**Slim metal-gear servo for thin-winged models**

**Who and why**
- Pilots of fast gliders need a strong servo that fits in a thin wing.
- We are a specialist maker selling through dealers, who also repair what they sell.
- Volume: 5,000 a year.

**Performance**
- Supply 6.0 to 8.4 V; no more than 2 A.
- At 8.4 V: 0.42 N m at stall and 857 degrees a second unloaded.
- Lasting torque: 0.14 N m.
- Travel: 60 degrees to either side.
- Free play at the horn: 1 degree at most.
- Push rod 10 mm from the axis, so 42 N at stall, from any side.

**Fit**
- Frame opening 23.8 x 8.3 mm, with 18.5 mm of depth below the mounting face.
- At most 12 mm above that face, and 33 mm long over all.
- Two M1.4 screws at each end, 5 mm apart; rows 27 mm apart.
- Takes the common 15-tooth, 3.9 mm horn with its M2 screw.
- Three-wire lead with a 2.54 mm pitch servo plug.
- Mass: 11 g at most.

**Environment and service**
- A dry, closed wing bay, -10 to 60 °C.
- A dealer must be able to change the gears without soldering.

**Cost**
- Factory cost: 45 euros at most.
- One-off tooling: 20,000 euros at most.

# The design

## What an 8.3 mm slot leaves

The case can be 23.5 x 8 mm. With walls of about 0.45 mm, no wheel or motor inside can be much over 7 mm across. The output, the gears and the motor must therefore stand in one row on the centre line.

The hard load case is stall with the push rod pulling from its worst side: 0.42 N m on the output and 42 N at the horn together. The lasting case is a third of that.

## Choosing the layout

| Question | Chosen | Alternative | Why the alternative loses |
|---|---|---|---|
| Motor | Upright, 7 x 15 mm, through the bottom | Lying in the case | Side by side, motor and shaft (16 mm) and the sensor's seat (7 mm) exceed the 22.6 mm inside; one above the other, they still need a crown gear, which an ordinary hob can't cut |
| Stages | Five | Four of 23:7 | 2.73 mN m x 116.6 x 0.66 = 0.21 N m, half the target |
| Gear axes | Two pins, two gears on each | A pin for each gear | Five centres of about 4.3 mm take 21.5 mm; output and motor can stand only some 15 mm apart |
| Gears and case | Cut from bar and block | Moulded or cast | Six gears, each moulded whole, and three case pieces need nine tools; at an assumed 5,000 euros each, that is 45,000 |
| Case metal | Aluminium | Steel | About 4.5 g of aluminium would become 13 g, over the whole allowance |

The tooling limit thus decides how the gears and the case are made. The dry bay lets the motor's end stay bare, 3.2 mm below the bottom cover, with no metal spent on enclosing it.

## Torque and speed through five meshes

The bought coreless motor gives 2.9 mN m at 1.7 A and runs at 45,000 rpm. The stages are 7:23 three times, then 7:22 and 8:22, or 306.6:1.

- Speed: 45,000 x 6 / 306.6 = 880 degrees a second.
- Torque: the lead and bridge leave 1.6 A. With an estimated efficiency of 0.6, 2.9 x 1.6/1.7 x 306.6 x 0.6 = 500 mN m, of which the output's upper bush takes some 30. Firmware, which isn't in the model yet, must hold the rest to 420.

The finest hob in the shop is module 0.3, so the pinions have only seven or eight teeth. At 25 degrees, a seven-tooth pinion needs a profile shift of about 0.48 to escape undercutting; it gets 0.55. The last pinion has eight teeth, which leaves 0.47 mm of wall over its 1 mm pin where seven would leave 0.34.

Faces grow with the load: 0.45, 1.25 and 2.55 mm. With the upper bush's friction, the last mesh carries (420 + 34) / 3.3 = 138 N along the pitch circle, 54 N per mm of face. That calls for stainless 420 at 52 HRC.

The teeth aren't ground after hardening, so runout and seat scatter need room. The wheels are cut 0.04 mm thin. The pinions can't give that up: their tips are only about 0.08 mm wide.

## Stacking the gears

The meshes lie one above another, 0.1 mm apart. The first two sit in wells in the middle case's deck. The first wheel runs 0.15 mm over the motor, which butts against a 1 mm lip so that a knock can't drive it into the gears.

A hob has no room to run out beside a wheel, so each compound gear is two pieces. The pinion's teeth are turned down at one end and pressed into a slotted hole in the wheel. The teeth key the joint, and retaining compound holds it endwise. One thin wheel serves three stages, which helps the unit cost.

Gears on a pin share 0.05 mm of end play. This depends on bands of 0.015 mm either way on the milled floors and 0.005 mm on the ground ends.

## Holding the output

A 4 x 7 x 2 mm ball bearing is the largest that passes the spline and fits the case, but its static rating is about 110 N in the worst direction, and a stall puts 160 N on it. A solid bronze bush of that size takes its place. Below, the wheels on the next pin come within 1.1 mm of the output's axis, so the shaft necks to 2 mm there. Its tail runs in a 1.5 x 3 x 2.5 mm bronze bush.

With bearing centres 7.45 mm apart, a stall gives, with the push rod on the worst side for each:
- **Upper bush:** 103 N from the teeth, its own friction included, + 67 N from the horn = 170 N, or 170 / (4 x 2) = 21 MPa.
- **Lower bush:** 48 + 25 = 73 N, or 73 / (1.5 x 2.5) = 19 MPa.
- **Tail, at the lower bush's upper end:** 73 x 1.25 / 0.325 = 280 MPa.

A lug on the output meets posts in the deck at 70 degrees, ten beyond the controlled travel, and protects the sensor.

## Pieces and how they are made

| Piece | Material | Process | What it asks of the shape |
|---|---|---|---|
| Middle case, two covers | Aluminium 6061-T6 | Milled, anodised | Round pocket corners, reach from above or below |
| Output gear | Stainless 420 | Turned, milled, hobbed, hardened, ground | Lug inside the root circle, clear of the hob |
| Two kinds of wheel | Stainless 420 | Turned, broached, hobbed, hardened, ground | Flat discs, through holes |
| Four compound-gear pinions | Stainless 420 | Turned, reamed, hobbed, hardened, ground | Teeth cut from end to end |
| Motor pinion | Stainless 420 | Turned, reamed, hobbed, tempered tough | Must stretch over the shaft; puller's neck inside the root circle |
| Board | FR4 | Etched, machine-placed | Flat, with rounded corners |
| Insulating film | Self-adhesive PET | Die-cut | Flat |
| Grommet | NBR | Moulded | A lip that snaps through |

Motor, ground pins, both bushes, potentiometer, M1 screws and plug are bought.

## Sensor, board and wires

A 5 kilohm potentiometer grips the output's flatted tail. It reads the output itself, so gear play lies inside the control loop. The board sits below it, beside the motor. Motor wires loop under the motor's cap and climb through a notch in the bottom cover. The lead leaves through a grommet at the other end.

## Assembly and repair

1. Press the bush and pins into the middle case; bond in the motor with its pinion.
2. Drop in the four compound gears from the lowest up, grease them and add the output.
3. Grease the output's journal and fit the top cover with its bush; drive four screws from above.
4. Set mid-travel, push the potentiometer on from below and bond it.
5. Solder the wires, seat the board, close the bottom with four screws and crimp on the plug.

For repair, the top cover's screws free the gears while the board stays shut in. The output's tail must be drawn out of the potentiometer's hub. A forked puller, whose pin bears on the shaft's end, then draws off the motor pinion. The new one is pressed on with a punch, while a pin through the hole in the motor's cap backs the shaft. Puller and punch come with the spare gears. The motor and the potentiometer are bonded and aren't dealer repairs.

## Check against the brief

- **Stall torque and 42 N:** to be tested. At a friction of 0.1 the upper bush takes 170 N x 0.1 x 2 mm = 0.03 N m. That leaves 0.47 N m at the gears' estimated efficiency of 0.6, and 0.42 if it is only 0.54. The bush's 21 MPa is about half of what greased solid bronze bears in slow turning. The lower bush is sintered, and such bronze bears only about 20 MPa standing, so its 19 MPa leaves no margin: a solid one must replace it. The tail's 280 MPa, even trebled at its sharp shoulder, stays under the 1,400 or so at which hardened 420 yields. Gear pin B, 1 mm thick and free over 5.2 mm, carries the last mesh's 138 / cos 25° = 152 N and more from the fourth wheel; its bending has to be worked out. Flank pressure is estimated at up to 2,900 MPa. Stall must stay short, and bushes and teeth need testing.
- **Lasting 0.14 N m:** both bushes are met, the upper at 57 / (4 x 2) = 7 MPa of about 40, the lower at 24 / (1.5 x 2.5) = 6.4 MPa of the 10 or so that sintered bronze bears in turning; motor heat and the flanks, at up to about 1,700 MPa, are to be tested.
- **Speed:** to be tested. The 880 degrees a second leaves out friction, and a drag of 2.7% of the motor's stall torque would use up the margin.
- **Supply and current:** 6.0 to 8.4 V is met. A stall draws 1.6 A, or 1.6 / 0.88 = 1.8 A with the winding at -10 °C, under the 2 A. Reversed at full speed, the motor could draw 2 x 1.6 = 3.2 A; the firmware must slow it first, and the current is to be measured with it.
- **Travel:** met, 60 degrees each way.
- **Free play:** missed. The last mesh alone gives 0.048 / 3.3 rad = 0.83 degrees; the total is estimated at 1.9. This is the price of unground teeth of this module. The last two meshes must be ground after hardening, their seats in the case placed more closely, and their wheels cut less thin; whether that sheds the 0.9 degrees, and at what cost, has to be worked out.
- **Opening and room:** met: 23.5 x 8 mm body, 16.8 mm below the face, 10.66 mm above, 30 mm long.
- **Mounting screws:** met, 1.5 mm holes at the given places. The extra 2.0 mm middle hole is very close for an M2 screw.
- **Horn:** 15 teeth, 3.9 mm and M2 are met. The grooves are milled slightly open, so grip is to be tested.
- **Lead and plug:** met, three wires and three sockets at 2.54 mm.
- **Mass:** missed. The pieces come to about 10.5 g, of which the solid bush costs 0.2 g over a ball bearing. The wires of the 180 mm lead add some 0.8 g, which makes 11.3 g, and solder, silicone and grease a little more. The case must lose about 0.5 g, a ninth of its metal; where it can has to be worked out.
- **Dry bay, -10 to 60 °C:** the bay suits the unsealed case; the temperature range is to be tested.
- **Gear change without soldering:** to be tested, both in drawing the tail from the sensor and in changing the motor pinion. The other gears come out from above. The motor pinion is pressed on the bonded, soldered motor, and its teeth alone would give a puller no hold. It therefore has a grooved neck above them, 1.6 mm across against 1.68 mm at their roots, so that the wheels beside it can pass. Stretched over the shaft, the pinion presses on it with at most 1.15 x ln 1.68 = 0.6 of its yield strength. At a friction of 0.2 over 2.7 mm², drawing it off loads the 0.59 mm² left at the groove to 0.2 x 0.6 x 2.7 / 0.59 = 55% of yield.
- **Factory cost and tooling:** not costed. Cut metal parts save tooling but cost more apiece; the shared wheel and bought bushes serve the factory cost.

The model that follows doesn't have the closer, ground meshes, the lighter case or the solid lower bush yet, and all three hold up its release. Next:

1. Work out pin B's bending, fit the solid lower bush, test both bushes and the teeth at stall, and weigh the servo.
2. Work out the play and the lighter case, then cost the servo.
3. Try changing the motor pinion on a bonded motor.

design.py (build123d, millimetres) builds the pieces and their assembly, and ends with product, the parts list, where each made piece names the folder of its shop programs. Its other words: bodies: what moves as one, the first standing still; joins: how the copies of a body hold; joints: a tree, each at 0 in the pose drawn; couples: gears, screws, belts and cables; cables: drawn only; order: each copy with the way it comes from, and how far; show: about six seconds of the product at work; stands: false if it is held, hung or bolted down; mounted: what a wall, door or bench holds; yearly: how many are made in a year; spec: the ratings, loads, sizes and flows of such a product; drives: what moves each axis; tolerances: datums, sizes and fits that matter, by piece.

FILE: design.py
"""Slim metal-gear servo for model aircraft: 8 mm thick, coreless motor, five spur stages, 6.0 to 8.4 V."""

import math
from collections import namedtuple

from build123d import *


# Case: three milled aluminium pieces. x runs toward the motor, z up the output.
LENGTH, WIDTH, HEIGHT = 23.5, 8, 23.26
CASE_R = 0.6
BOTTOM_H, MIDDLE_H = 2.4, 10.4
SEAM_BREAK, LEAD_IN = 0.08, 0.1
OUTPUT_X = -5.9

# Coreless motor 7 x 15, its face against a lip of the deck
MOTOR_D, CAP_H, CAP_D = 7, 0.55, 6.9
MOTOR_L, MOTOR_LIP = 15, 1
STAKES, STAKE_ANGLE, STAKE_W, STAKE_H, STAKE_DEEP = 4, 50, 0.8, 0.7, 0.35
MOTOR_SHAFT_D, MOTOR_SHAFT_OUT, MOTOR_SHAFT_IN, ROTOR_PLAY, CAN_R = 1, 1, 14.3, 0.03, 0.3
WELL_L, WELL_W, WELL_DEEP = 2.2, 0.8, 0.35  # the terminals lie in two wells of the cap
BACKING_D = 1  # a hole in the cap, through which the shaft is backed up while its pinion is pressed on
MOTOR_BORE, MOTOR_OPENING, PINION_HOLE_D = 7.02, 7.15, 3.3
TOP_H = HEIGHT - MOTOR_L - MOTOR_LIP

# Heights over the floor; the motor's wires loop under its cap
MOTOR_Z = 0.8
DECK_Z = MOTOR_Z + MOTOR_L + MOTOR_LIP
MIDDLE_Z = DECK_Z - MIDDLE_H
BOTTOM_Z = MIDDLE_Z - BOTTOM_H

# Case screws M1 x 3, four from above and four from below
SCREW_X, SCREW_Y = 10.9, 3.15
SCREW_D, SCREW_PITCH, SCREW_HEAD_D, SCREW_HEAD_H = 1, 0.25, 1.6, 0.6
SCREW_CROWN, RECESS_L, RECESS_W, RECESS_DEEP = 0.3, 0.9, 0.22, 0.35
SCREW_L, SCREW_CLEAR, SCREW_TAPPED, SCREW_DRILLED = 3, 1.1, 2.5, 3.1
SCREW_PLACES = [(sx * SCREW_X, sy * SCREW_Y) for sx in (-1, 1) for sy in (-1, 1)]

# Top cover: ears for M2 or M1.4 mounting screws, rows 27 apart
EAR_SPAN, EAR_T, EAR_R = 30, 1, 0.9
EAR_ROWS, EAR_HOLE_D, EAR_SIDE_D, EAR_SIDE_Y, EAR_CHAMFER = 27, 2, 1.5, 2.5, 0.12
TOWER_L, TOWER_R, TOWER_CHAMFER, SCOOP_R = 22.5, 0.33, 0.3, 1.25
SPLINE_HOLE_D = 4.2

# Gear teeth, hobbed from bar. 23/7 three times, 22/7 and 22/8 make 307 : 1, with contact ratios of 1.2
MODULE, PRESSURE_ANGLE, DEDENDUM, HOB_ROUND = 0.3, 25, 1.25, 0.25  # the last two in modules
Teeth = namedtuple("Teeth", "count shift tip_d thinned")  # the two gears of a mesh are thinned by its backlash
WHEEL_THINNED = 0.04  # room for runout and for the seats' scatter; it comes off the wheels, since the pinions' tips are narrow and their teeth serve as keys
SMALL_PINION, THIN_WHEEL, FOURTH_WHEEL = Teeth(7, 0.55, 2.9, 0.01), Teeth(23, -1.14, 6.76, WHEEL_THINNED), Teeth(22, -0.71, 6.8, WHEEL_THINNED)
FOURTH_PINION, OUTPUT_WHEEL = Teeth(8, 0.5, 3.21, 0.008), Teeth(22, -0.5, 6.92, WHEEL_THINNED)
CENTRES, LAST_CENTRES = 4.3, 4.5
PIN_B_X = OUTPUT_X + LAST_CENTRES
PIN_A_X = PIN_B_X + CENTRES
MOTOR_X = PIN_A_X + CENTRES

# The five meshes lie one over another, the first two in wells of the deck; heights over the deck
THIN_FACE, FOURTH_FACE, OUTPUT_FACE, GAP, END_PLAY, CAN_GAP = 0.45, 1.25, 2.55, 0.1, 0.05, 0.15
FLOOR_BAND, FACE_BAND = 0.015, 0.005  # plus or minus, on the faces that set the end play: milled in the case, ground on the gears
MESH_1 = CAN_GAP - MOTOR_LIP
MESH_2 = MESH_1 + THIN_FACE + GAP
MESH_3 = MESH_2 + THIN_FACE + GAP
MESH_4 = MESH_3 + THIN_FACE + GAP
MESH_5 = MESH_4 + FOURTH_FACE + GAP
FLOOR_A, FLOOR_B = -MOTOR_LIP - GAP, MESH_2 - GAP
CEILING_A = MESH_5 + END_PLAY
CEILING_B = MESH_5 + OUTPUT_FACE + GAP
MOTOR_PINION_L = MOTOR_SHAFT_OUT - CAN_GAP  # its teeth. They are pressed on until they end level with the shaft, where the punch's pin stops; it is tempered tough for that
PULL_NECK_D, PULL_NECK_L, PULL_GROOVE_D, PULL_GROOVE_FROM, PULL_GROOVE_TO = 1.6, 1.2, 1.3, 0.4, 0.8  # a neck over the teeth, within their root circle, for a puller
MOTOR_PINION_PRESS, MOTOR_PINION_BAND = 0.03, 0.016  # its bore lies so far under the shaft, and may be so much larger once hardened

# Gear pins: pressed to the floor of their seats in the deck, a slip fit in the cover. The pinions are reamed to their running fit, and harden in air without losing it
PIN_A_D, PIN_A_L, PIN_B_D, PIN_B_L, PIN_DEEP = 0.8, 6, 1, 9, 2.5
PRESS, SLIP, RUNNING = 0.01, 0.01, 0.01
HUB_D, EDGE_BREAK = 1.5, 0.05

# Each wheel is pressed on its pinion's teeth, which are turned down there and key into the slots of its broached hole
Seat = namedtuple("Seat", "count d hole_d")
SMALL_SEAT, FOURTH_SEAT, SLOT_W = Seat(SMALL_PINION.count, 2.2, 1.85), Seat(FOURTH_PINION.count, 2.5, 2.15), 0.62
Pinion = namedtuple("Pinion", "teeth seat pin_d hub face height")  # hub: under the wheel; face: the wheel's; height: over the wheel's underside
PINIONS = {
    "first": Pinion(SMALL_PINION, SMALL_SEAT, PIN_A_D, MESH_1 - FLOOR_A, THIN_FACE, MESH_3 - MESH_1),
    "second": Pinion(SMALL_PINION, SMALL_SEAT, PIN_B_D, MESH_2 - FLOOR_B, THIN_FACE, MESH_4 - MESH_2),
    "third": Pinion(SMALL_PINION, SMALL_SEAT, PIN_A_D, 0, THIN_FACE, CEILING_A - END_PLAY - MESH_3),
    "fourth": Pinion(FOURTH_PINION, FOURTH_SEAT, PIN_B_D, 0, FOURTH_FACE, CEILING_B - END_PLAY - MESH_4),
}

# Output: 4 mm horn spline of 15 teeth, M2 thread for the horn's screw
# Such splines are hobbed; no hob here cuts so fine a vee, so the grooves are milled one by one, and are a little more open
SPLINE_TEETH, SPLINE_D, SPLINE_ROOT_D, SPLINE_ANGLE, SPLINE_OUT, SPLINE_CHAMFER = 15, 3.9, 3.2, 75, 3.4, 0.4
HORN_SCREW_D, HORN_SCREW_PITCH, HORN_SINK_D = 2, 0.4, 2.1
HORN_TAPPED, HORN_DRILLED, RUN_OUT_D, RUN_OUT_W = 3.5, 4.5, 3.1, 0.4  # the spline's grooves run out in a neck over the journal
# Journal and tail run in bushes, since a ball bearing that passes the spline and fits the case is too weak for a stall; bore, outside, width
UPPER_BUSH, LOWER_BUSH = (4, 7, 2), (1.5, 3, 2.5)
UPPER_SEAT_D, LOWER_SEAT_D = UPPER_BUSH[1] - PRESS, LOWER_BUSH[1] - PRESS  # light, since the seats' floors and the output's shoulders hold both
JOURNAL_D, TAIL_D = UPPER_BUSH[0] - RUNNING, LOWER_BUSH[0] - RUNNING
SHOULDER_D, NECK_D = 4.7, 2
LUG_REACH, LUG_R, STOP_ANGLE = 2.5, 0.2, 70  # a rib as wide as the neck, within the wheel's root circle, which meets a post flat on to either side
SHOULDER_TOP, JOURNAL_TOP, SPLINE_TOP = CEILING_B - END_PLAY, CEILING_B + UPPER_BUSH[2], TOP_H + SPLINE_OUT
OUTPUT_TURN = -90  # at mid-travel a tooth of the spline faces -y

# Gear chamber in the top cover
CHAMBER_W, CHAMBER_END, CORNER_R = 7.1, 9.2, 1.6
LAST_PINION_ROOM, LIGHTENING_FROM, ROOF = 2.2, 1.2, 0.8
RELIEF_D = 6
COVER_PIN_SEATS = [  # x, diameter, mouth, floor
    (PIN_A_X, PIN_A_D + SLIP, CEILING_A, PIN_A_L - PIN_DEEP + GAP),
    (PIN_B_X, PIN_B_D + SLIP, CEILING_B, PIN_B_L - PIN_DEEP + GAP),
]

# Deck of the middle case, with a register for the top cover, two stop posts, and a well for the lowest wheel on each pin
REGISTER_H, REGISTER_PLAY, WELL_D = 0.5, 0.03, 7
POST_L, POST_H = 2, 1.8
BUSH_TOP, BUSH_WAY_D, TAIL_HOLE_D, DECK_T = FLOOR_B, PINION_HOLE_D, 2, 3.8
DECK_PIN_SEATS = [(PIN_B_X, PIN_B_D - PRESS, FLOOR_B, -PIN_DEEP), (PIN_A_X, PIN_A_D - PRESS, FLOOR_A, -PIN_DEEP)]

# Potentiometer under the deck. Its hollow rotor is pushed on the output's flat, and its body is then bonded where the shaft holds it
POT_D, POT_REACH, POT_T, POT_R, POT_SUNK, POT_PLAY = 6.2, 3.6, 2.2, 1.1, 0.5, 0.15
POT_TAG_X, POT_TAG_L, POT_TAG_W, POT_TAG_T = 3, 0.8, 0.6, 0.2
POT_ROTOR_D, POT_ROTOR_PLAY, POT_WIPER_D, POT_WIPER_T = 2.6, 0.05, 5, 0.8
POT_HOLE_D, POT_FLAT, POT_LEAD_IN = 1.45, 0.4, 0.25  # the flat is measured from the axis
TAIL_FLAT = POT_FLAT + (TAIL_D - POT_HOLE_D) / 2  # the plastic hub grips round and flat alike, so that the reading has no play
POT_TOP = POT_SUNK - DECK_T
TAIL_END = POT_TOP - POT_T + GAP

VOLTS, STALL = 8.4, 0.42  # top of the supply's range, and the torque there in N m
POT_OHMS = 5000

# Board, shut in between the ledges of the middle case and the rim of the bottom cover
BOARD_L, BOARD_W, BOARD_T, BOARD_R, BOARD_X, BOARD_PLAY = 12, 6.8, 0.8, 1.1, -2.9, 0.1
LEDGE, NOOK_END, NOOK_W = 0.3, -11.15, 4
WIRE_PITCH, WIRE_HOLE_D, MOTOR_PAD_X, SENSOR_PAD_X = 1.3, 0.6, 2.1, -5.7

# Bottom cover
STEP_X, STEP_H, BOTTOM_CHAMFER = 9.8, 0.85, 0.1
FLOOR_T, TRAY_FROM, TRAY_TO, TRAY_W, TRAY_R = 0.6, -9.3, 3.2, 6.2, 1.1
TONGUE_H, TONGUE_PLAY = 0.5, 0.05
WIRE_NOTCH_X, WIRE_NOTCH_W, WIRE_NOTCH_R = 2.65, 3.8, 0.8
FILM_L, FILM_W, FILM_T, FILM_X = 7.8, 5.8, 0.1, -1.6

# Lead, grommet and plug
LEAD_X, LEAD_D, LEAD_PITCH, LEAD_BEND, MOTOR_WIRE_D, SENSOR_WIRE_D = -7.45, 0.95, 1, 3, 0.55, 0.4
LEAD_TURN = 75
PAD_L, PAD_W, PAD_T, PAD_R, PAD_X, PAD_ROUND = 3.7, 6.2, 1.7, 1, -0.3, 0.7
HEEL_FROM, HEEL_TO, HEEL_W, HEEL_H, HEEL_R = -0.7, 1.1, 5, 0.15, 0.5  # a low step under the pad, behind the lead
GROMMET_WALL, GROMMET_LIP, GROMMET_LIP_T, GROMMET_R = 0.8, 0.3, 0.8, 0.8
PASSAGE_L, PASSAGE_W = 0.7, 3 * LEAD_PITCH + GAP  # the grommet grips the flat lead
NECK_L, NECK_W = LEAD_PITCH + 2 * GROMMET_WALL, PASSAGE_W + 2 * GROMMET_WALL
PLUG_L, PLUG_W, PLUG_T, PLUG_PITCH = 14, 7.9, 2.7, 2.54  # JR servo plug
PLUG_KEY, PLUG_ENTRY, PLUG_SOCKET, PLUG_WINDOW = 0.6, (1.7, 2), (0.9, 6), (4, 1.5, 0.3)
PLUG_X = -27  # the lead is 180 long as sold, and is drawn short

DRILL_POINT = 118
UP = (Align.CENTER, Align.CENTER, Align.MIN)
DOWN = (Align.CENTER, Align.CENTER, Align.MAX)


def polar(radius, angle):
    return radius * math.cos(angle), radius * math.sin(angle)


def toothed(teeth):
    """The outline of a hobbed gear, with a tooth on +x: involute flanks, and the fillets that the hob's rounded tips leave."""
    slope, rolling, nose = math.radians(PRESSURE_ANGLE), MODULE * teeth.count / 2, HOB_ROUND * MODULE
    base, tip, pitch = rolling * math.cos(slope), teeth.tip_d / 2, 2 * math.pi / teeth.count
    sunk = MODULE * (DEDENDUM - teeth.shift) - nose
    aside = (math.pi * MODULE / 2 + teeth.thinned) / 2 - (DEDENDUM * MODULE - nose) * math.tan(slope) - nose / math.cos(slope)

    def involute(radius):
        lean = math.acos(base / radius)
        thickness = MODULE * (math.pi / 2 + 2 * teeth.shift * math.tan(slope)) - teeth.thinned
        return radius, thickness / (2 * rolling) + math.tan(slope) - slope - math.tan(lean) + lean

    def trochoid(normal):
        depth = sunk + nose * math.sin(normal)
        along = depth / math.tan(normal)
        return math.hypot(rolling - depth, along), pitch / 2 - (aside - sunk / math.tan(normal)) / rolling - math.atan2(along, rolling - depth)

    root = [trochoid(math.pi / 2 + (slope - math.pi / 2) * k / 5) for k in range(6)]
    start = root[-1][0]
    flank = [involute(start + (tip - start) * (k / 5) ** 1.5) for k in range(6)]
    with BuildLine() as tooth:
        for side in (-1, 1):
            for curve in (root[:-1] + flank[:1], flank):
                Spline(*[polar(radius, side * angle) for radius, angle in curve])
        ThreePointArc(polar(tip, -flank[-1][1]), polar(tip, 0), polar(*flank[-1]))
        ThreePointArc(polar(*root[0]), polar(root[0][0], pitch / 2), polar(root[0][0], pitch - root[0][1]))
    with BuildSketch() as outline:
        make_face([edge.rotate(Axis.Z, 360 * k / teeth.count) for k in range(teeth.count) for edge in tooth.edges()])
    return outline.sketch


def span(x0, x1, width, radius=0):
    """A rectangle from x0 to x1, centred in y."""
    with BuildSketch() as outline:
        with Locations(((x0 + x1) / 2, 0)):
            RectangleRounded(x1 - x0, width, radius) if radius else Rectangle(x1 - x0, width)
    return outline.sketch


def round_nosed(x, end, width, radius=0):
    """A half round about x, running on straight to end, where its corners are rounded."""
    with BuildSketch() as outline:
        with BuildLine():
            ThreePointArc((x, width / 2), (x - width / 2, 0), (x, -width / 2))
            Polyline((x, -width / 2), (end, -width / 2), (end, width / 2), (x, width / 2))
        make_face()
        if radius:
            fillet(outline.vertices().group_by(Axis.X)[-1], radius)
    return outline.sketch


def point_length(diameter):
    return diameter / 2 / math.tan(math.radians(DRILL_POINT / 2))


def drilled(diameter, depth):
    """A blind hole down from z = 0, with the drill's point."""
    with BuildPart() as hole:
        with BuildSketch(Plane.XZ):
            Polygon((0, 0), (0, -depth - point_length(diameter)), (diameter / 2, -depth), (diameter / 2, 0), align=None)
        revolve(axis=Axis.Z)
    return hole.part


def turned(profile):
    """A round body about z from its profile: (diameter, height), from one end to the other."""
    with BuildPart() as body:
        with BuildSketch(Plane.XZ):
            Polygon((0, profile[0][1]), *[(d / 2, z) for d, z in profile], (0, profile[-1][1]), align=None)
        revolve(axis=Axis.Z)
    return body.part


def facing_down(x, z):
    return Location((x, 0, z), (180, 0, 0))


def rims(part, z):
    """The outer edges of the faces that lie level at z."""
    return [e for f in part.faces().filter_by(Plane.XY) if abs(f.center().Z - z) < 1e-6 for e in f.outer_wire().edges()]


def case_outline():
    return span(-LENGTH / 2, LENGTH / 2, WIDTH, CASE_R)


def ear_outline():
    return span(-EAR_SPAN / 2, EAR_SPAN / 2, WIDTH, EAR_R)


def ear_holes():
    return [(sx * EAR_ROWS / 2, y, EAR_SIDE_D if y else EAR_HOLE_D) for sx in (-1, 1) for y in (-EAR_SIDE_Y, 0, EAR_SIDE_Y)]


def tower_outline():
    """The top cover above its ears, with a scoop round each screw."""
    with BuildSketch() as outline:
        Rectangle(TOWER_L, WIDTH)
        with Locations(*[(x + math.copysign(SCOOP_R, x), y + math.copysign(SCOOP_R, y)) for x, y in SCREW_PLACES]):
            RectangleRounded(4 * SCOOP_R, 4 * SCOOP_R, SCOOP_R, mode=Mode.SUBTRACT)
        fillet([v for v in outline.vertices() if abs(v.X) > TOWER_L / 2 - 1e-6 or abs(v.Y) > WIDTH / 2 - 1e-6], TOWER_R)
    return outline.sketch


def chamber_pockets():
    """The pockets of the top cover, each with its depth: all gears, the last mesh, and the room over the motor."""
    return [
        (round_nosed(OUTPUT_X, CHAMBER_END, CHAMBER_W, CORNER_R), CEILING_A),
        (round_nosed(OUTPUT_X, PIN_B_X + LAST_PINION_ROOM, CHAMBER_W, CORNER_R), CEILING_B),
        (span(PIN_A_X + LIGHTENING_FROM, CHAMBER_END, CHAMBER_W, CORNER_R), TOP_H - ROOF),
    ]


def make_top_cover():
    """Origin: the middle of the underside."""
    with BuildPart() as cover:
        extrude(ear_outline(), EAR_T)
        extrude(tower_outline(), TOP_H)
        chamfer(rims(cover, TOP_H), TOWER_CHAMFER)
        chamfer(rims(cover, 0), SEAM_BREAK)
        for x, y, d in ear_holes():
            with Locations((x, y, EAR_T)):
                CounterSinkHole(d / 2, d / 2 + EAR_CHAMFER, EAR_T, 90)
        with Locations(*SCREW_PLACES):
            Cylinder(SCREW_CLEAR / 2, EAR_T, align=UP, mode=Mode.SUBTRACT)
        for outline, depth in chamber_pockets():
            extrude(outline, depth, dir=(0, 0, 1), mode=Mode.SUBTRACT)
        chamfer(cover.faces().sort_by(Axis.Z)[0].inner_wires().sort_by(SortBy.LENGTH)[-1].edges(), LEAD_IN)
        with Locations((OUTPUT_X, 0)):
            Cylinder(UPPER_SEAT_D / 2, JOURNAL_TOP, align=UP, mode=Mode.SUBTRACT)
            Cylinder(RELIEF_D / 2, JOURNAL_TOP + GAP, align=UP, mode=Mode.SUBTRACT)
            Cylinder(SPLINE_HOLE_D / 2, TOP_H, align=UP, mode=Mode.SUBTRACT)
        for x, d, mouth, floor in COVER_PIN_SEATS:
            with Locations(facing_down(x, mouth)):
                CounterSinkHole(d / 2, d / 2 + LEAD_IN, floor - mouth, 90)
                add(drilled(d, floor - mouth), mode=Mode.SUBTRACT)
    return cover.part


def register_outline():
    return round_nosed(OUTPUT_X, OUTPUT_X + POST_L, CHAMBER_W - 2 * REGISTER_PLAY)


def posts_outline():
    """The stop posts before the bush's seat and pin B's well part them: the lug sweeps up to their fronts."""
    apex = OUTPUT_X + NECK_D / 2 / math.sin(math.radians(STOP_ANGLE))
    back, side = polar(WIDTH, math.radians(STOP_ANGLE))
    with BuildSketch() as sweep:
        Polygon((apex, 0), (apex - back, side), (apex - WIDTH, 0), (apex - back, -side), align=None)
        fillet(sweep.vertices().sort_by(Axis.X)[-1], CORNER_R)
    with BuildSketch() as outline:
        add(register_outline())
        add(sweep.sketch, mode=Mode.SUBTRACT)
    return outline.sketch


def pot_outline(play=0):
    return round_nosed(0, POT_REACH + play, POT_D + 2 * play, POT_R + play)


def nook_outline(play=0):
    return span(NOOK_END + play, OUTPUT_X, NOOK_W - 2 * play, CORNER_R - play)


def cavity_pockets():
    """The pockets under the deck, each with its depth: the board's recess, the bay, its nook, the potentiometer's seat."""
    left, right, width = BOARD_X - BOARD_L / 2, BOARD_X + BOARD_L / 2, BOARD_W + 2 * BOARD_PLAY
    return [
        (span(left - BOARD_PLAY, right + BOARD_PLAY, width, BOARD_R), BOARD_T + BOARD_PLAY),
        (span(left + LEDGE, right - LEDGE, width, CORNER_R), MIDDLE_H - DECK_T),
        (nook_outline(), MIDDLE_H - DECK_T),
        (pot_outline(POT_PLAY).translate((OUTPUT_X, 0)), MIDDLE_H + POT_TOP),
    ]


def make_middle_case():
    """Origin: the middle of the deck."""
    with BuildPart() as case:
        extrude(case_outline(), -MIDDLE_H)
        chamfer(rims(case, -MIDDLE_H), SEAM_BREAK)
        extrude(register_outline(), REGISTER_H, dir=(0, 0, 1))
        extrude(posts_outline(), POST_H, dir=(0, 0, 1))
        for outline, depth in cavity_pockets():
            extrude(outline.translate((0, 0, -MIDDLE_H)), depth, dir=(0, 0, 1), mode=Mode.SUBTRACT)
        with Locations((OUTPUT_X, 0, POST_H)):
            add(drilled(BUSH_WAY_D, POST_H - BUSH_TOP), mode=Mode.SUBTRACT)
            Cylinder(LOWER_SEAT_D / 2, POST_H - BUSH_TOP + LOWER_BUSH[2], align=DOWN, mode=Mode.SUBTRACT)
            Cylinder(TAIL_HOLE_D / 2, POST_H + DECK_T, align=DOWN, mode=Mode.SUBTRACT)
        with Locations(facing_down(MOTOR_X, -MIDDLE_H)):
            CounterSinkHole(MOTOR_BORE / 2, MOTOR_BORE / 2 + LEAD_IN, MIDDLE_H - MOTOR_LIP, 90)
            Hole(PINION_HOLE_D / 2, MIDDLE_H)
        for x, d, mouth, floor in DECK_PIN_SEATS:
            with Locations((x, 0, mouth)):
                Cylinder(WELL_D / 2, POST_H - mouth, align=UP, mode=Mode.SUBTRACT)
                CounterSinkHole(d / 2, d / 2 + EDGE_BREAK, mouth - floor, 90)
                add(drilled(d, mouth - floor), mode=Mode.SUBTRACT)
        core = drilled(SCREW_D - SCREW_PITCH, SCREW_DRILLED)
        with Locations(Location(), facing_down(0, -MIDDLE_H)):
            with Locations(*SCREW_PLACES):
                Cylinder(SCREW_D / 2, SCREW_TAPPED, align=DOWN, mode=Mode.SUBTRACT)
                add(core, mode=Mode.SUBTRACT)
    return case.part


def tongue_outline():
    with BuildSketch() as outline:
        add(nook_outline(TONGUE_PLAY))
        add(span(TRAY_FROM, 0, WIDTH), mode=Mode.SUBTRACT)
    return outline.sketch


def foot_outline():
    return span(-STEP_X, STEP_X, WIDTH, CASE_R)


def tray_outline():
    return span(TRAY_FROM, TRAY_TO, TRAY_W, TRAY_R)


def neck_outline():
    return span(-NECK_L / 2, NECK_L / 2, NECK_W, GROMMET_R)


def wire_notch_outline():
    return span(WIRE_NOTCH_X, MOTOR_X, WIRE_NOTCH_W, WIRE_NOTCH_R)


def make_bottom_cover():
    """Origin: the middle of the underside."""
    with BuildPart() as cover:
        extrude(foot_outline(), STEP_H)
        chamfer(rims(cover, 0), BOTTOM_CHAMFER)
        extrude(case_outline().translate((0, 0, STEP_H)), BOTTOM_H - STEP_H)
        extrude(tongue_outline().translate((0, 0, BOTTOM_H)), TONGUE_H, dir=(0, 0, 1))
        extrude(tray_outline().translate((0, 0, FLOOR_T)), BOTTOM_H - FLOOR_T, mode=Mode.SUBTRACT)
        extrude(neck_outline().translate((LEAD_X, 0)), FLOOR_T, mode=Mode.SUBTRACT)
        extrude(wire_notch_outline(), BOTTOM_H, mode=Mode.SUBTRACT)
        with Locations((MOTOR_X, 0)):
            Cylinder(MOTOR_OPENING / 2, BOTTOM_H, align=UP, mode=Mode.SUBTRACT)
        with Locations(*SCREW_PLACES):
            Cylinder(SCREW_CLEAR / 2, BOTTOM_H, align=UP, mode=Mode.SUBTRACT)
    return cover.part


def make_motor_pinion():
    """Origin: the middle of the end that goes on first. The bore runs through the neck, so that a puller's pin can reach the shaft."""
    neck = [
        (PULL_NECK_D, 0), (PULL_NECK_D, PULL_GROOVE_FROM), (PULL_GROOVE_D, PULL_GROOVE_FROM),
        (PULL_GROOVE_D, PULL_GROOVE_TO), (PULL_NECK_D, PULL_GROOVE_TO), (PULL_NECK_D, PULL_NECK_L),
    ]
    with BuildPart() as pinion:
        extrude(toothed(SMALL_PINION), MOTOR_PINION_L, dir=(0, 0, 1))
        add(turned([(d, MOTOR_PINION_L + z) for d, z in neck]))
        with Locations(facing_down(0, 0)):
            CounterSinkHole((MOTOR_SHAFT_D - MOTOR_PINION_PRESS) / 2, MOTOR_SHAFT_D / 2 + EDGE_BREAK, MOTOR_PINION_L + PULL_NECK_L, 90)
    return pinion.part


def pinion_profile(pinion, stock=0):
    """From below: the thrust hub, if it is the lower gear on its pin, the wheel's seat, the teeth. stock: left for grinding."""
    seat, tip, low = pinion.seat.d + PRESS + 2 * stock, pinion.teeth.tip_d, -pinion.hub - stock
    start = 0 if pinion.hub else low
    hub = [(HUB_D, low), (HUB_D, 0)] if pinion.hub else []
    return [*hub, (seat - 2 * EDGE_BREAK, start), (seat, start + EDGE_BREAK), (seat, pinion.face - stock), (tip, pinion.face - stock), (tip, pinion.height + stock)]


def pinion_of(pinion):
    """Origin: on the axis, level with its wheel's underside."""
    with BuildPart() as part:
        extrude(toothed(pinion.teeth).translate((0, 0, -pinion.hub)), pinion.hub + pinion.height, dir=(0, 0, 1))
        *steps, (tip, shoulder), _ = pinion_profile(pinion)
        with BuildSketch(Plane.XZ):
            Polygon(*[(d / 2, z) for d, z in steps], (tip, shoulder), (tip, -pinion.hub), align=None)
        revolve(axis=Axis.Z, mode=Mode.SUBTRACT)
        with Locations(facing_down(0, -pinion.hub)):
            CounterSinkHole((pinion.pin_d + RUNNING) / 2, pinion.pin_d / 2 + EDGE_BREAK, pinion.hub + pinion.height, 90)
    return part.part


def make_first_pinion():
    return pinion_of(PINIONS["first"])


def make_second_pinion():
    return pinion_of(PINIONS["second"])


def make_third_pinion():
    return pinion_of(PINIONS["third"])


def make_fourth_pinion():
    return pinion_of(PINIONS["fourth"])


def seat_outline(seat):
    """A wheel's hole: a slot for each tooth of its pinion."""
    with BuildSketch() as outline:
        with PolarLocations(seat.d / 2, seat.count):
            Rectangle(seat.d - seat.hole_d / 2, SLOT_W)
        Circle(seat.hole_d / 2)
        Circle(seat.d / 2, mode=Mode.INTERSECT)
    return outline.sketch


def wheel_of(teeth, face, seat):
    with BuildPart() as wheel:
        extrude(toothed(teeth), face, dir=(0, 0, 1))
        extrude(seat_outline(seat), face, dir=(0, 0, 1), mode=Mode.SUBTRACT)
    return wheel.part


def make_thin_wheel():
    """The same wheel serves the first three stages."""
    return wheel_of(THIN_WHEEL, THIN_FACE, SMALL_SEAT)


def make_fourth_wheel():
    return wheel_of(FOURTH_WHEEL, FOURTH_FACE, FOURTH_SEAT)


def tail_profile(stock=0):
    """The output from its lower end up to the lug. stock: left for grinding."""
    tail = TAIL_D + 2 * stock
    return [(tail - 2 * LEAD_IN, TAIL_END), (tail, TAIL_END + LEAD_IN), (tail, BUSH_TOP - stock), (NECK_D, BUSH_TOP - stock), (NECK_D, REGISTER_H + GAP)]


def head_profile(stock=0):
    """The output from the spline's tip down to the wheel."""
    journal = JOURNAL_D + 2 * stock
    return [
        (SPLINE_D - 2 * SPLINE_CHAMFER, SPLINE_TOP), (SPLINE_D, SPLINE_TOP - SPLINE_CHAMFER), (SPLINE_D, JOURNAL_TOP), (journal, JOURNAL_TOP - LEAD_IN),
        (journal, SHOULDER_TOP + stock), (SHOULDER_D, SHOULDER_TOP + stock), (SHOULDER_D + 2 * LEAD_IN, MESH_5 + OUTPUT_FACE),
    ]


def lug_outline():
    """The neck with its lug."""
    return round_nosed(0, LUG_REACH, NECK_D, LUG_R)


def spline_grooves():
    """The vees between the teeth; a tooth lies on +x."""
    root, tip = SPLINE_ROOT_D / 2, JOURNAL_D / 2
    half = (tip - root) * math.tan(math.radians(SPLINE_ANGLE / 2))
    with BuildSketch() as grooves:
        with PolarLocations(0, SPLINE_TEETH, 180 / SPLINE_TEETH):
            Polygon((root, 0), (tip, -half), (tip, half), align=None)
    return grooves.sketch


def make_output_gear():
    """Origin: on the axis, at the deck; the stop lug points to -y."""
    with BuildPart() as gear:
        add(turned(head_profile()))
        extrude(spline_grooves().translate((0, 0, SPLINE_TOP)), SPLINE_TOP - JOURNAL_TOP - RUN_OUT_W / 2, dir=(0, 0, -1), mode=Mode.SUBTRACT)
        with BuildSketch(Plane.XY.offset(JOURNAL_TOP)):
            Circle(SHOULDER_D / 2)
            Circle(RUN_OUT_D / 2, mode=Mode.SUBTRACT)
        extrude(amount=RUN_OUT_W, mode=Mode.SUBTRACT)
        extrude(toothed(OUTPUT_WHEEL).translate((0, 0, MESH_5)), OUTPUT_FACE, dir=(0, 0, 1))
        extrude(lug_outline().rotate(Axis.Z, OUTPUT_TURN).translate((0, 0, MESH_5)), MESH_5 - REGISTER_H - GAP, dir=(0, 0, -1))
        add(turned(tail_profile()))
        with Locations((TAIL_FLAT, 0, POT_TOP + GAP)):
            Box(NECK_D, NECK_D, POT_T + GAP, align=(Align.MIN, Align.CENTER, Align.MAX), mode=Mode.SUBTRACT)
        with Locations((0, 0, SPLINE_TOP)):
            CounterSinkHole(HORN_SCREW_D / 2, HORN_SINK_D / 2, HORN_TAPPED, 90)
            add(drilled(HORN_SCREW_D - HORN_SCREW_PITCH, HORN_DRILLED), mode=Mode.SUBTRACT)
    return gear.part


def passage(reach):
    """The lead's way through the grommet, down to -reach; its bell mouth lets the lead bend toward -x."""
    top = FLOOR_T + GROMMET_LIP_T
    with BuildPart() as way:
        with BuildSketch(Plane.XZ):
            with BuildLine():
                bend = CenterArc((-LEAD_BEND, FLOOR_T), LEAD_BEND - PASSAGE_L / 2, 0, -LEAD_TURN)
                Polyline(bend @ 1, ((bend @ 1).X, -reach), (PASSAGE_L / 2, -reach), (PASSAGE_L / 2, top), (-PASSAGE_L / 2, top), bend @ 0)
            make_face()
        extrude(amount=PASSAGE_W / 2, both=True)
    return way.part


def make_grommet():
    """Origin: the middle of the neck, on the bottom cover's outer face."""
    with BuildPart() as grommet:
        extrude(span(PAD_X - PAD_L / 2, PAD_X + PAD_L / 2, PAD_W, PAD_R), -PAD_T)
        fillet(rims(grommet, -PAD_T), PAD_ROUND)
        extrude(span(HEEL_FROM, HEEL_TO, HEEL_W, HEEL_R), -PAD_T - HEEL_H)
        fillet(rims(grommet, -PAD_T - HEEL_H), HEEL_H / 2)
        extrude(neck_outline(), FLOOR_T)
        extrude(span(-NECK_L / 2 - GROMMET_LIP, NECK_L / 2 + GROMMET_LIP, NECK_W + 2 * GROMMET_LIP, GROMMET_R + GROMMET_LIP).translate((0, 0, FLOOR_T)), GROMMET_LIP_T)
        chamfer(rims(grommet, FLOOR_T + GROMMET_LIP_T), GROMMET_LIP)
        add(passage(PAD_T + 1), mode=Mode.SUBTRACT)
    return grommet.part


def board_holes():
    """Wire holes, in the board's coordinates: the lead, the potentiometer, the motor."""
    row = (WIRE_PITCH, 0, -WIRE_PITCH)
    return {"lead": [(LEAD_X - BOARD_X, y) for y in row], "sensor": [(SENSOR_PAD_X - BOARD_X, y) for y in row], "motor": [(MOTOR_PAD_X - BOARD_X, y) for y in row[::2]]}


def make_board():
    with BuildPart() as board:
        extrude(span(-BOARD_L / 2, BOARD_L / 2, BOARD_W, BOARD_R), BOARD_T)
        with Locations(*[place for row in board_holes().values() for place in row]):
            Cylinder(WIRE_HOLE_D / 2, BOARD_T, align=UP, mode=Mode.SUBTRACT)
    return board.part


def make_insulating_film():
    with BuildPart() as film:
        extrude(span(-FILM_L / 2, FILM_L / 2, FILM_W, TRAY_R), FILM_T)
    return film.part


# Bought parts
def make_motor_can():
    """Origin: the middle of the front face. The rear rim is staked over the cap."""
    with BuildPart() as can:
        Cylinder(MOTOR_D / 2, MOTOR_L - CAP_H, align=DOWN)
        fillet(rims(can, 0), CAN_R)
        with Locations((0, 0, CAP_H - MOTOR_L)):
            with PolarLocations(MOTOR_D / 2, STAKES, STAKE_ANGLE):
                Box(2 * STAKE_DEEP, STAKE_W, 2 * STAKE_H - STAKE_W, mode=Mode.SUBTRACT)
                with Locations((0, 0, STAKE_H - STAKE_W / 2)):
                    Cylinder(STAKE_W / 2, 2 * STAKE_DEEP, rotation=(0, 90, 0), mode=Mode.SUBTRACT)
        Hole(MOTOR_SHAFT_D / 2 + ROTOR_PLAY)
    return can.part


def make_motor_cap():
    with BuildPart() as cap:
        Cylinder(CAP_D / 2, CAP_H, align=UP)
        fillet(rims(cap, 0), CAN_R / 2)
        Hole(BACKING_D / 2)
        with BuildSketch():
            with GridLocations(0, 2 * WIRE_PITCH, 1, 2):
                SlotOverall(WELL_L, WELL_W)
        extrude(amount=WELL_DEEP, mode=Mode.SUBTRACT)
        with PolarLocations(CAP_D / 2, STAKES, STAKE_ANGLE):
            Box(4 * STAKE_DEEP, STAKE_W, CAP_H, align=UP, mode=Mode.SUBTRACT)
    return cap.part


def make_motor_shaft():
    with BuildPart() as shaft:
        with Locations((0, 0, MOTOR_SHAFT_OUT)):
            Cylinder(MOTOR_SHAFT_D / 2, MOTOR_SHAFT_OUT + MOTOR_SHAFT_IN, align=DOWN)
        chamfer(rims(shaft, MOTOR_SHAFT_OUT), LEAD_IN)
    return shaft.part


def bush_of(size):
    """Origin: the middle of the upper face."""
    bore, outside, width = size
    with BuildPart() as bush:
        Cylinder(outside / 2, width, align=DOWN)
        Hole(bore / 2)
        chamfer(bush.edges().filter_by(GeomType.CIRCLE), LEAD_IN)
    return bush.part


def make_upper_bush():
    return bush_of(UPPER_BUSH)


def make_lower_bush():
    return bush_of(LOWER_BUSH)


def pin(diameter, length):
    with BuildPart() as part:
        Cylinder(diameter / 2, length, align=UP)
        chamfer(part.edges().filter_by(GeomType.CIRCLE), diameter / 10)
    return part.part


def make_pin_a():
    return pin(PIN_A_D, PIN_A_L)


def make_pin_b():
    return pin(PIN_B_D, PIN_B_L)


def make_potentiometer_body():
    """Origin: on the axis, at the face that seats in the deck."""
    with BuildPart() as body:
        extrude(pot_outline(), POT_T, dir=(0, 0, -1))
        Hole((POT_ROTOR_D + POT_ROTOR_PLAY) / 2)
        with Locations((0, 0, -POT_T / 2)):
            Cylinder((POT_WIPER_D + POT_ROTOR_PLAY) / 2, POT_WIPER_T + POT_ROTOR_PLAY, mode=Mode.SUBTRACT)
        with Locations((POT_TAG_X, 0, -POT_T)):
            with GridLocations(0, WIRE_PITCH, 1, 3):
                Box(POT_TAG_T, POT_TAG_W, POT_TAG_L, align=DOWN)
    return body.part


def make_potentiometer_rotor():
    """A hub with a D hole and its lead-in, and the disc that carries the wiper."""
    with BuildPart() as rotor:
        Cylinder(POT_ROTOR_D / 2, POT_T, align=DOWN)
        with Locations((0, 0, -POT_T / 2)):
            Cylinder(POT_WIPER_D / 2, POT_WIPER_T)
        with BuildSketch():
            Circle(POT_HOLE_D / 2)
            with Locations((POT_FLAT, 0)):
                Rectangle(NECK_D, NECK_D, align=(Align.MIN, Align.CENTER), mode=Mode.SUBTRACT)
        extrude(amount=-POT_T, mode=Mode.SUBTRACT)
        chamfer(rotor.faces().sort_by(Axis.Z)[-1].inner_wires()[0].edges(), POT_LEAD_IN)
    return rotor.part


def make_screw():
    """Pan head with a cross recess; origin under the head."""
    with BuildPart() as screw:
        Cylinder(SCREW_HEAD_D / 2, SCREW_HEAD_H, align=UP)
        fillet(rims(screw, SCREW_HEAD_H), SCREW_CROWN)
        with Locations((0, 0, SCREW_HEAD_H)):
            with PolarLocations(0, 2, 0, 180):
                Box(RECESS_L, RECESS_W, RECESS_DEEP, align=DOWN, mode=Mode.SUBTRACT)
        Cylinder(SCREW_D / 2, SCREW_L, align=DOWN)
        chamfer(rims(screw, -SCREW_L), SCREW_PITCH / 2)
    return screw.part


def make_plug():
    """Origin: the middle of the lower edge of the end that the lead enters. Two bevelled edges key it."""
    with BuildPart() as plug:
        Box(PLUG_L, PLUG_W, PLUG_T, align=(Align.MAX, Align.CENTER, Align.MIN))
        chamfer(plug.edges().filter_by(Axis.X).group_by(Axis.Z)[0], PLUG_KEY)
        for x, (size, depth) in ((0, PLUG_ENTRY), (-PLUG_L, PLUG_SOCKET)):
            with Locations((x, 0, PLUG_T / 2)), GridLocations(0, PLUG_PITCH, 1, 3):
                Box(2 * depth, size, size, mode=Mode.SUBTRACT)
        with Locations((-PLUG_L / 2, 0, PLUG_T)), GridLocations(0, PLUG_PITCH, 1, 3):
            Box(*PLUG_WINDOW, align=DOWN, mode=Mode.SUBTRACT)
    return plug.part


def on_deck(x, z=0, turn=0):
    return Location((x, 0, DECK_Z + z), (0, 0, turn))


def meshed(turn, wheel, pinion, toward):
    """The turn of a pinion that meshes with a wheel turned by turn; toward is the direction from the wheel to the pinion."""
    return toward + 180 - (turn - toward - 180 / wheel.count) * wheel.count / pinion.count

FOURTH_TURN = meshed(OUTPUT_TURN, OUTPUT_WHEEL, FOURTH_PINION, 0)
THIRD_TURN = meshed(FOURTH_TURN, FOURTH_WHEEL, SMALL_PINION, 0)
SECOND_TURN = meshed(THIRD_TURN, THIN_WHEEL, SMALL_PINION, 180)
FIRST_TURN = meshed(SECOND_TURN, THIN_WHEEL, SMALL_PINION, 0)
MOTOR_TURN = meshed(FIRST_TURN, THIN_WHEEL, SMALL_PINION, 0)

if __name__ == "__main__":
    screw, wheel = make_screw(), make_thin_wheel()
    assembly = Compound(children=[
        on_deck(0) * make_middle_case(),  # Middle case-1
        on_deck(0) * make_top_cover(),  # Top cover-1
        Location((0, 0, BOTTOM_Z)) * make_bottom_cover(),  # Bottom cover-1
        on_deck(OUTPUT_X, 0, OUTPUT_TURN) * make_output_gear(),  # Output gear-1
        on_deck(PIN_A_X, MESH_1, FIRST_TURN) * wheel,  # Thin wheel-1
        on_deck(PIN_A_X, MESH_1, FIRST_TURN) * make_first_pinion(),  # First pinion-1
        on_deck(PIN_B_X, MESH_2, SECOND_TURN) * wheel,  # Thin wheel-2
        on_deck(PIN_B_X, MESH_2, SECOND_TURN) * make_second_pinion(),  # Second pinion-1
        on_deck(PIN_A_X, MESH_3, THIRD_TURN) * wheel,  # Thin wheel-3
        on_deck(PIN_A_X, MESH_3, THIRD_TURN) * make_third_pinion(),  # Third pinion-1
        on_deck(PIN_B_X, MESH_4, FOURTH_TURN) * make_fourth_wheel(),  # Fourth wheel-1
        on_deck(PIN_B_X, MESH_4, FOURTH_TURN) * make_fourth_pinion(),  # Fourth pinion-1
        on_deck(MOTOR_X, MESH_1, MOTOR_TURN) * make_motor_pinion(),  # Motor pinion-1
        on_deck(PIN_A_X, -PIN_DEEP) * make_pin_a(),  # Gear pin A-1
        on_deck(PIN_B_X, -PIN_DEEP) * make_pin_b(),  # Gear pin B-1
        on_deck(OUTPUT_X, JOURNAL_TOP) * make_upper_bush(),  # Upper bush-1
        on_deck(OUTPUT_X, BUSH_TOP) * make_lower_bush(),  # Lower bush-1
        on_deck(MOTOR_X, -MOTOR_LIP) * make_motor_can(),  # Motor can-1
        on_deck(MOTOR_X, -MOTOR_LIP - MOTOR_L) * make_motor_cap(),  # Motor cap-1
        on_deck(MOTOR_X, -MOTOR_LIP) * make_motor_shaft(),  # Motor shaft-1
        on_deck(OUTPUT_X, POT_TOP) * make_potentiometer_body(),  # Potentiometer body-1
        on_deck(OUTPUT_X, POT_TOP, OUTPUT_TURN) * make_potentiometer_rotor(),  # Potentiometer rotor-1
        Location((BOARD_X, 0, MIDDLE_Z)) * make_board(),  # Control board-1
        Location((FILM_X, 0, BOTTOM_Z + FLOOR_T)) * make_insulating_film(),  # Insulating film-1
        Location((LEAD_X, 0, BOTTOM_Z)) * make_grommet(),  # Grommet-1
        Location((PLUG_X, 0, 0)) * make_plug(),  # Servo plug-1
        *[Location((x, y, DECK_Z + EAR_T)) * screw for x, y in SCREW_PLACES],  # Case screw
        *[Location((x, y, BOTTOM_Z + STEP_H), (180, 0, 0)) * screw for x, y in SCREW_PLACES],  # Case screw
    ])

CASE = {"material": "aluminium 6061-T6", "finish": "#2a2d30 anodised"}
GEAR = {"material": "stainless steel 420", "finish": "stainless steel"}
MOTOR = "coreless motor 7 x 15, shaft 1, 8.4 V, 45000 rpm, 1.7 A and 2.9 mN m at stall"
POT = "servo potentiometer 6 mm, 5k linear, hollow rotor"
COMPOUND_GEARS = {
    "first gear": ["First pinion-1", "Thin wheel-1"],
    "second gear": ["Second pinion-1", "Thin wheel-2"],
    "third gear": ["Third pinion-1", "Thin wheel-3"],
    "fourth gear": ["Fourth pinion-1", "Fourth wheel-1"],
}


def hinge(name, x, **more):
    return {"name": name, "type": "hinge", "on": "case", "moves": name, "at": [x, 0, DECK_Z], "axis": [0, 0, 1], **more}


def mesh(follows, drive, pinion_teeth, wheel_teeth, between):
    return {"follows": follows, "drive": drive, "ratio": -wheel_teeth.count / pinion_teeth.count, "between": between}


def wire(d, finish, *points):
    return {"d": d, "finish": finish, "through": [["case", list(at), list(way)] for at, way in points]}


def lead_wire(k, finish):
    """k: -1, 0 or 1 across the flat lead, which twists a little on its way to the floor."""
    y, out = k * LEAD_PITCH, math.radians(LEAD_TURN)
    return wire(
        LEAD_D, finish,
        ((LEAD_X, k * WIRE_PITCH, MIDDLE_Z), (0, -0.3 * k, -1)),
        ((LEAD_X, y, BOTTOM_Z + FLOOR_T + GROMMET_LIP_T / 2), (0, 0, -1)),
        ((LEAD_X - LEAD_BEND * (1 - math.cos(out)), y, BOTTOM_Z + FLOOR_T - LEAD_BEND * math.sin(out)), (-math.sin(out), 0, -math.cos(out))),
        ((-16, 0.9 * y, 0.9 + 0.4 * k), (-1, 0, 0)),
        ((PLUG_X + 6, y, PLUG_T / 2), (-1, 0, 0)),
        ((PLUG_X, k * PLUG_PITCH, PLUG_T / 2), (-1, 0, 0)),
        ((PLUG_X - PLUG_ENTRY[1], k * PLUG_PITCH, PLUG_T / 2), (-1, 0, 0)),
    )


def motor_wire(side, x, finish):
    y = side * WIRE_PITCH
    return wire(
        MOTOR_WIRE_D, finish,
        ((MOTOR_X + WELL_L / 4, y, MOTOR_Z), (-1, 0, -0.5)),
        ((x + 2.2, y, 0.3), (-1, 0, 0.1)),
        ((x, y, 2.5), (0, 0, 1)),
        ((x - 0.1, y, BOTTOM_Z + FLOOR_T), (-0.2, 0, 1)),
        ((MOTOR_PAD_X, y, MIDDLE_Z), (-0.6, 0, 1)),
    )


def sensor_wire(k, finish):
    """Folded in the bay, so that the board can be lifted out on its wires."""
    x, y, tag, pad = OUTPUT_X + POT_TAG_X + POT_TAG_T / 2, k * WIRE_PITCH, DECK_Z + POT_TOP - POT_T - POT_TAG_L / 2, MIDDLE_Z + BOARD_T
    bend = (tag - pad) / 3
    return wire(
        SENSOR_WIRE_D, finish,
        ((x, y, tag), (1, 0, 0)),
        ((x + 1, y, tag), (1, 0, 0)),
        ((x + 1 + bend, y, tag - bend), (0, 0, -1)),
        ((x + 1, y, pad + bend), (-1, 0, 0)),
        ((SENSOR_PAD_X + bend, y, pad + bend), (-1, 0, 0)),
        ((SENSOR_PAD_X, y, pad), (0, 0, -1)),
    )


def pinion_length(pinion):
    """The end that lies away from the other gear on its pin, held to its distance from the face where the two meet."""
    return {"features": [{"at": [(pinion.pin_d + HUB_D) / 4, 0, -pinion.hub if pinion.hub else pinion.height], "place": FACE_BAND}]}


product = {
    "name": "Slim metal-gear RC servo, 8 mm",
    "yearly": 5000,
    "pieces": {
        "Middle case": {"folder": "middle_case", **CASE},
        "Top cover": {"folder": "top_cover", **CASE},
        "Bottom cover": {"folder": "bottom_cover", **CASE},
        "Output gear": {"folder": "output_gear", **GEAR},
        "Motor pinion": {"folder": "motor_pinion", **GEAR},
        "First pinion": {"folder": "first_pinion", **GEAR},
        "Second pinion": {"folder": "second_pinion", **GEAR},
        "Third pinion": {"folder": "third_pinion", **GEAR},
        "Fourth pinion": {"folder": "fourth_pinion", **GEAR},
        "Thin wheel": {"folder": "thin_wheel", **GEAR},
        "Fourth wheel": {"folder": "fourth_wheel", **GEAR},
        "Control board": {"folder": "control_board", "material": "FR4", "finish": "green"},
        "Insulating film": {"folder": "insulating_film", "material": "PET", "finish": "#c8862a plastic"},
        "Grommet": {"folder": "grommet", "material": "rubber NBR", "finish": "black rubber"},
        "Gear pin A": {"bought": "hardened ground pin 0.8 x 6, h5, 60 HRC", "material": "bearing steel 100Cr6", "finish": "steel", "grams": 0.024},
        "Gear pin B": {"bought": "hardened ground pin 1 x 9, h5, 60 HRC", "material": "bearing steel 100Cr6", "finish": "steel", "grams": 0.055},
        "Upper bush": {"bought": "solid bronze bush 4 x 7 x 2, CuSn8, length 0/-0.04", "material": "bronze CuSn8", "finish": "bronze", "grams": 0.45},
        "Lower bush": {"bought": "sintered bronze bush 1.5 x 3 x 2.5, length 0/-0.04, oil-soaked", "material": "sintered bronze", "finish": "bronze", "grams": 0.09},
        "Motor can": {"bought": MOTOR, "material": "steel, nickel plated", "finish": "nickel", "grams": 2.35},
        "Motor cap": {"bought": MOTOR, "material": "PA6", "finish": "#d8d6cc plastic", "grams": 0.05},
        "Motor shaft": {"bought": MOTOR, "material": "stainless steel", "finish": "steel", "grams": 0.1},
        "Potentiometer body": {"bought": POT, "material": "PPS-GF40", "finish": "black plastic", "grams": 0.13},
        "Potentiometer rotor": {"bought": POT, "material": "acetal (POM)", "finish": "white plastic", "grams": 0.02},
        "Servo plug": {"bought": "JR servo plug, 3 sockets at 2.54, 3 A", "material": "PA6", "finish": "black plastic", "grams": 0.4},  # drawn without its crimped sockets
        "Case screw": {"bought": "pan head screw M1 x 3, cross recess, stainless, with thread lock", "material": "stainless steel 304", "finish": "stainless steel", "grams": 0.022,
                       "threads": [{"male": True, "d": SCREW_D, "pitch": SCREW_PITCH, "from": [0, 0, 0], "to": [0, 0, -SCREW_L]}]},
    },
    "bodies": {
        "case": ["Middle case-1"],
        "output": ["Output gear-1", "Potentiometer rotor-1"],
        **COMPOUND_GEARS,
        "rotor": ["Motor shaft-1", "Motor pinion-1"],
    },
    "joins": [
        ["Motor pinion-1", "Motor shaft-1", "press"],
        *[[wheel, pinion, "press"] for pinion, wheel in COMPOUND_GEARS.values()],  # home against the shoulder, with retaining compound in the slots
        ["Gear pin A-1", "Middle case-1", "press"],
        ["Gear pin B-1", "Middle case-1", "press"],
        ["Upper bush-1", "Top cover-1", "press"],  # pressed home, then reamed to H7
        ["Lower bush-1", "Middle case-1", "press"],  # pressed home on a mandrel, which sizes its bore to H7 last
        ["Motor can-1", "Middle case-1", "glue"],  # pushed home against the lip, with retaining compound on the rear half of its seat
        ["Potentiometer rotor-1", "Output gear-1", "press"],
        ["Potentiometer body-1", "Middle case-1", "glue"],
        ["Insulating film-1", "Bottom cover-1", "glue"],
        ["Grommet-1", "Bottom cover-1", "snap"],
    ],
    "joints": [
        hinge("output", OUTPUT_X, range=[-60, 60]),  # the controller's range; the lug meets a post 10 degrees further on
        hinge("fourth gear", PIN_B_X),
        hinge("third gear", PIN_A_X),
        hinge("second gear", PIN_B_X),
        hinge("first gear", PIN_A_X),
        hinge("rotor", MOTOR_X),
    ],
    "couples": [
        mesh("fourth gear", "output", FOURTH_PINION, OUTPUT_WHEEL, ["Fourth pinion-1", "Output gear-1"]),
        mesh("third gear", "fourth gear", SMALL_PINION, FOURTH_WHEEL, ["Third pinion-1", "Fourth wheel-1"]),
        mesh("second gear", "third gear", SMALL_PINION, THIN_WHEEL, ["Second pinion-1", "Thin wheel-3"]),
        mesh("first gear", "second gear", SMALL_PINION, THIN_WHEEL, ["First pinion-1", "Thin wheel-2"]),
        mesh("rotor", "first gear", SMALL_PINION, THIN_WHEEL, ["Motor pinion-1", "Thin wheel-1"]),
    ],
    # Teeth and pins run in synthetic grease with PTFE, of friction 0.1, and the train's efficiency is 0.6. At 8.4 V the motor then gives 880 degrees a second,
    # and could give 0.47 N m at stall, after the upper bush's friction
    "drives": [{"joint": "output", "by": ["Motor can-1", "Motor shaft-1"], "rated": 0.14, "peak": STALL, "speed": 857, "brake": False}],
    # VBAT, 6.0 to 8.4 V, 1.7 A at most: from the receiver by the plug and the lead's red and brown wires (28 AWG) to J1; orange brings the command pulse.
    # Motor, 1.6 A at stall after the drop in lead and bridge: from VBAT through the H-bridge U2 (1.8 A) to J2, and by the red and blue wires to the motor's cap.
    # +3V3, 8 mA: from the regulator U3 to the controller U1, and by J3 and three wires to the potentiometer, whose wiper U1 reads.
    # There is no brake and no stop circuit: cutting the supply stops the servo.
    # U1's firmware, which closes the loop, limits the duty, slows the motor before it reverses and cuts the drive in a long stall, is left out
    # The wires are soldered, with silicone over the joints, and the gears are greased; solder, silicone and grease aren't drawn
    "cables": [
        lead_wire(-1, "#4a2820 plastic"),
        lead_wire(0, "#b0101c plastic"),
        lead_wire(1, "#d06a10 plastic"),
        motor_wire(-1, 3.15, "#a00c18 plastic"),
        motor_wire(1, 3.5, "#2a4690 plastic"),
        sensor_wire(-1, "black plastic"),
        sensor_wire(0, "white plastic"),
        sensor_wire(1, "red plastic"),
    ],
    "order": [
        {"put": ["Middle case-1"]},
        {"put": ["Lower bush-1"], "from": [0, 0, 1], "travel": 8},
        {"put": ["Gear pin A-1", "Gear pin B-1"], "from": [0, 0, 1], "travel": 8},
        {"group": "motor", "steps": [{"put": ["Motor can-1", "Motor cap-1", "Motor shaft-1"]}, {"put": ["Motor pinion-1"], "from": [0, 0, 1], "travel": 4}]},
        {"put": ["@motor"], "from": [0, 0, -1], "travel": 16},
        *[{"group": name, "steps": [{"put": [pinion]}, {"put": [wheel], "from": [0, 0, -1], "travel": 3}]} for name, (pinion, wheel) in COMPOUND_GEARS.items()],
        *[{"put": [f"@{name}"], "from": [0, 0, 1], "travel": 10} for name in COMPOUND_GEARS],
        {"put": ["Output gear-1"], "from": [0, 0, 1], "travel": 14},
        {"group": "cover", "steps": [{"put": ["Top cover-1"]}, {"put": ["Upper bush-1"], "from": [0, 0, -1], "travel": 9}]},
        {"put": ["@cover"], "from": [0, 0, 1], "travel": 13},
        {"put": [f"Case screw-{k}" for k in range(1, 5)], "from": [0, 0, 1], "travel": 12},
        # The output, now in both its bearings, is set to mid-travel, and the potentiometer goes on at its neutral point
        {"put": ["Potentiometer body-1", "Potentiometer rotor-1"], "from": [0, 0, -1], "travel": 12},
        # All wires are soldered before the board goes in; the lead is then threaded through the grommet, and its plug is crimped on last
        {"put": ["Control board-1"], "from": [0, 0, -1], "travel": 8},
        {"group": "bottom", "steps": [{"put": ["Bottom cover-1"]}, {"put": ["Insulating film-1"], "from": [0, 0, 1], "travel": 4}, {"put": ["Grommet-1"], "from": [0, 0, -1], "travel": 4}]},
        {"put": ["@bottom"], "from": [0, 0, -1], "travel": 8},
        {"put": [f"Case screw-{k}" for k in range(5, 9)], "from": [0, 0, -1], "travel": 8},
        {"put": ["Servo plug-1"], "from": [-1, 0, 0], "travel": 10},
    ],
    "show": [
        {"move": {"output": 60}, "seconds": 1.2},
        {"move": {"output": -60}, "seconds": 1.8},
        {"move": {"output": 30}, "seconds": 1.2},
        {"move": {"output": -30}, "seconds": 1},
        {"move": {"output": 0}, "seconds": 0.8},
    ],
    # The seats that set the gears' centres, the faces that set their end play, and the motor pinion's bore
    "tolerances": {
        "Middle case": {
            "general": "ISO 2768-mK",
            "datums": [[SCREW_X, 0, 0], [OUTPUT_X, 0, BUSH_TOP - 1], [PIN_A_X, 0, GAP - PIN_DEEP]],
            "features": [
                {"at": [OUTPUT_X, 0, BUSH_TOP - 1], "size": "H8"},
                {"at": [MOTOR_X, 0, -MIDDLE_H / 2], "size": "H7", "position": 0.03},
                *[{"at": [x, 0, floor + GAP], "size": "H7", "position": 0.02} for x, d, mouth, floor in DECK_PIN_SEATS],
                *[{"at": [x, HUB_D / 2, mouth], "place": FLOOR_BAND} for x, d, mouth, floor in DECK_PIN_SEATS],
                {"at": [OUTPUT_X, (TAIL_HOLE_D + LOWER_SEAT_D) / 4, BUSH_TOP - LOWER_BUSH[2]], "place": FLOOR_BAND},
            ],
        },
        "Top cover": {
            "general": "ISO 2768-mK",
            "datums": [[SCREW_X, 0, 0], [OUTPUT_X, 0, JOURNAL_TOP - 1], [PIN_A_X, 0, CEILING_A + 1]],
            "features": [
                *[{"at": [x, HUB_D / 2, mouth], "place": FLOOR_BAND} for x, d, mouth, floor in COVER_PIN_SEATS],
                {"at": [OUTPUT_X, (RELIEF_D + UPPER_SEAT_D) / 4, JOURNAL_TOP], "place": FLOOR_BAND},
            ],
        },
        "Output gear": {"features": [{"at": [d / 2, 0, z], "place": FACE_BAND} for d, z in (((TAIL_D + NECK_D) / 2, BUSH_TOP), ((JOURNAL_D + SHOULDER_D) / 2, SHOULDER_TOP))]},
        **{f"{name.capitalize()} pinion": pinion_length(pinion) for name, pinion in PINIONS.items()},
        "Motor pinion": {"features": [{"at": [0, 0, MOTOR_PINION_L / 2], "size": [0, MOTOR_PINION_BAND]}]},
    },
    "stands": False,
    "mounted": ["Top cover-1"],
    "spec": {
        "grams": 10.5, "volts": VOLTS, "use": "model aircraft, vehicle", "celsius": [-10, 60],
        "loads": [
            {"joint": "output", "newton_metres": STALL},
            {"on": "Output gear-1", "newtons": 42, "way": [0, 1, 0], "at": [OUTPUT_X, 0, DECK_Z + SPLINE_TOP - SPLINE_CHAMFER]},  # the push rod on a 10 mm horn, at stall
        ],
    },
}
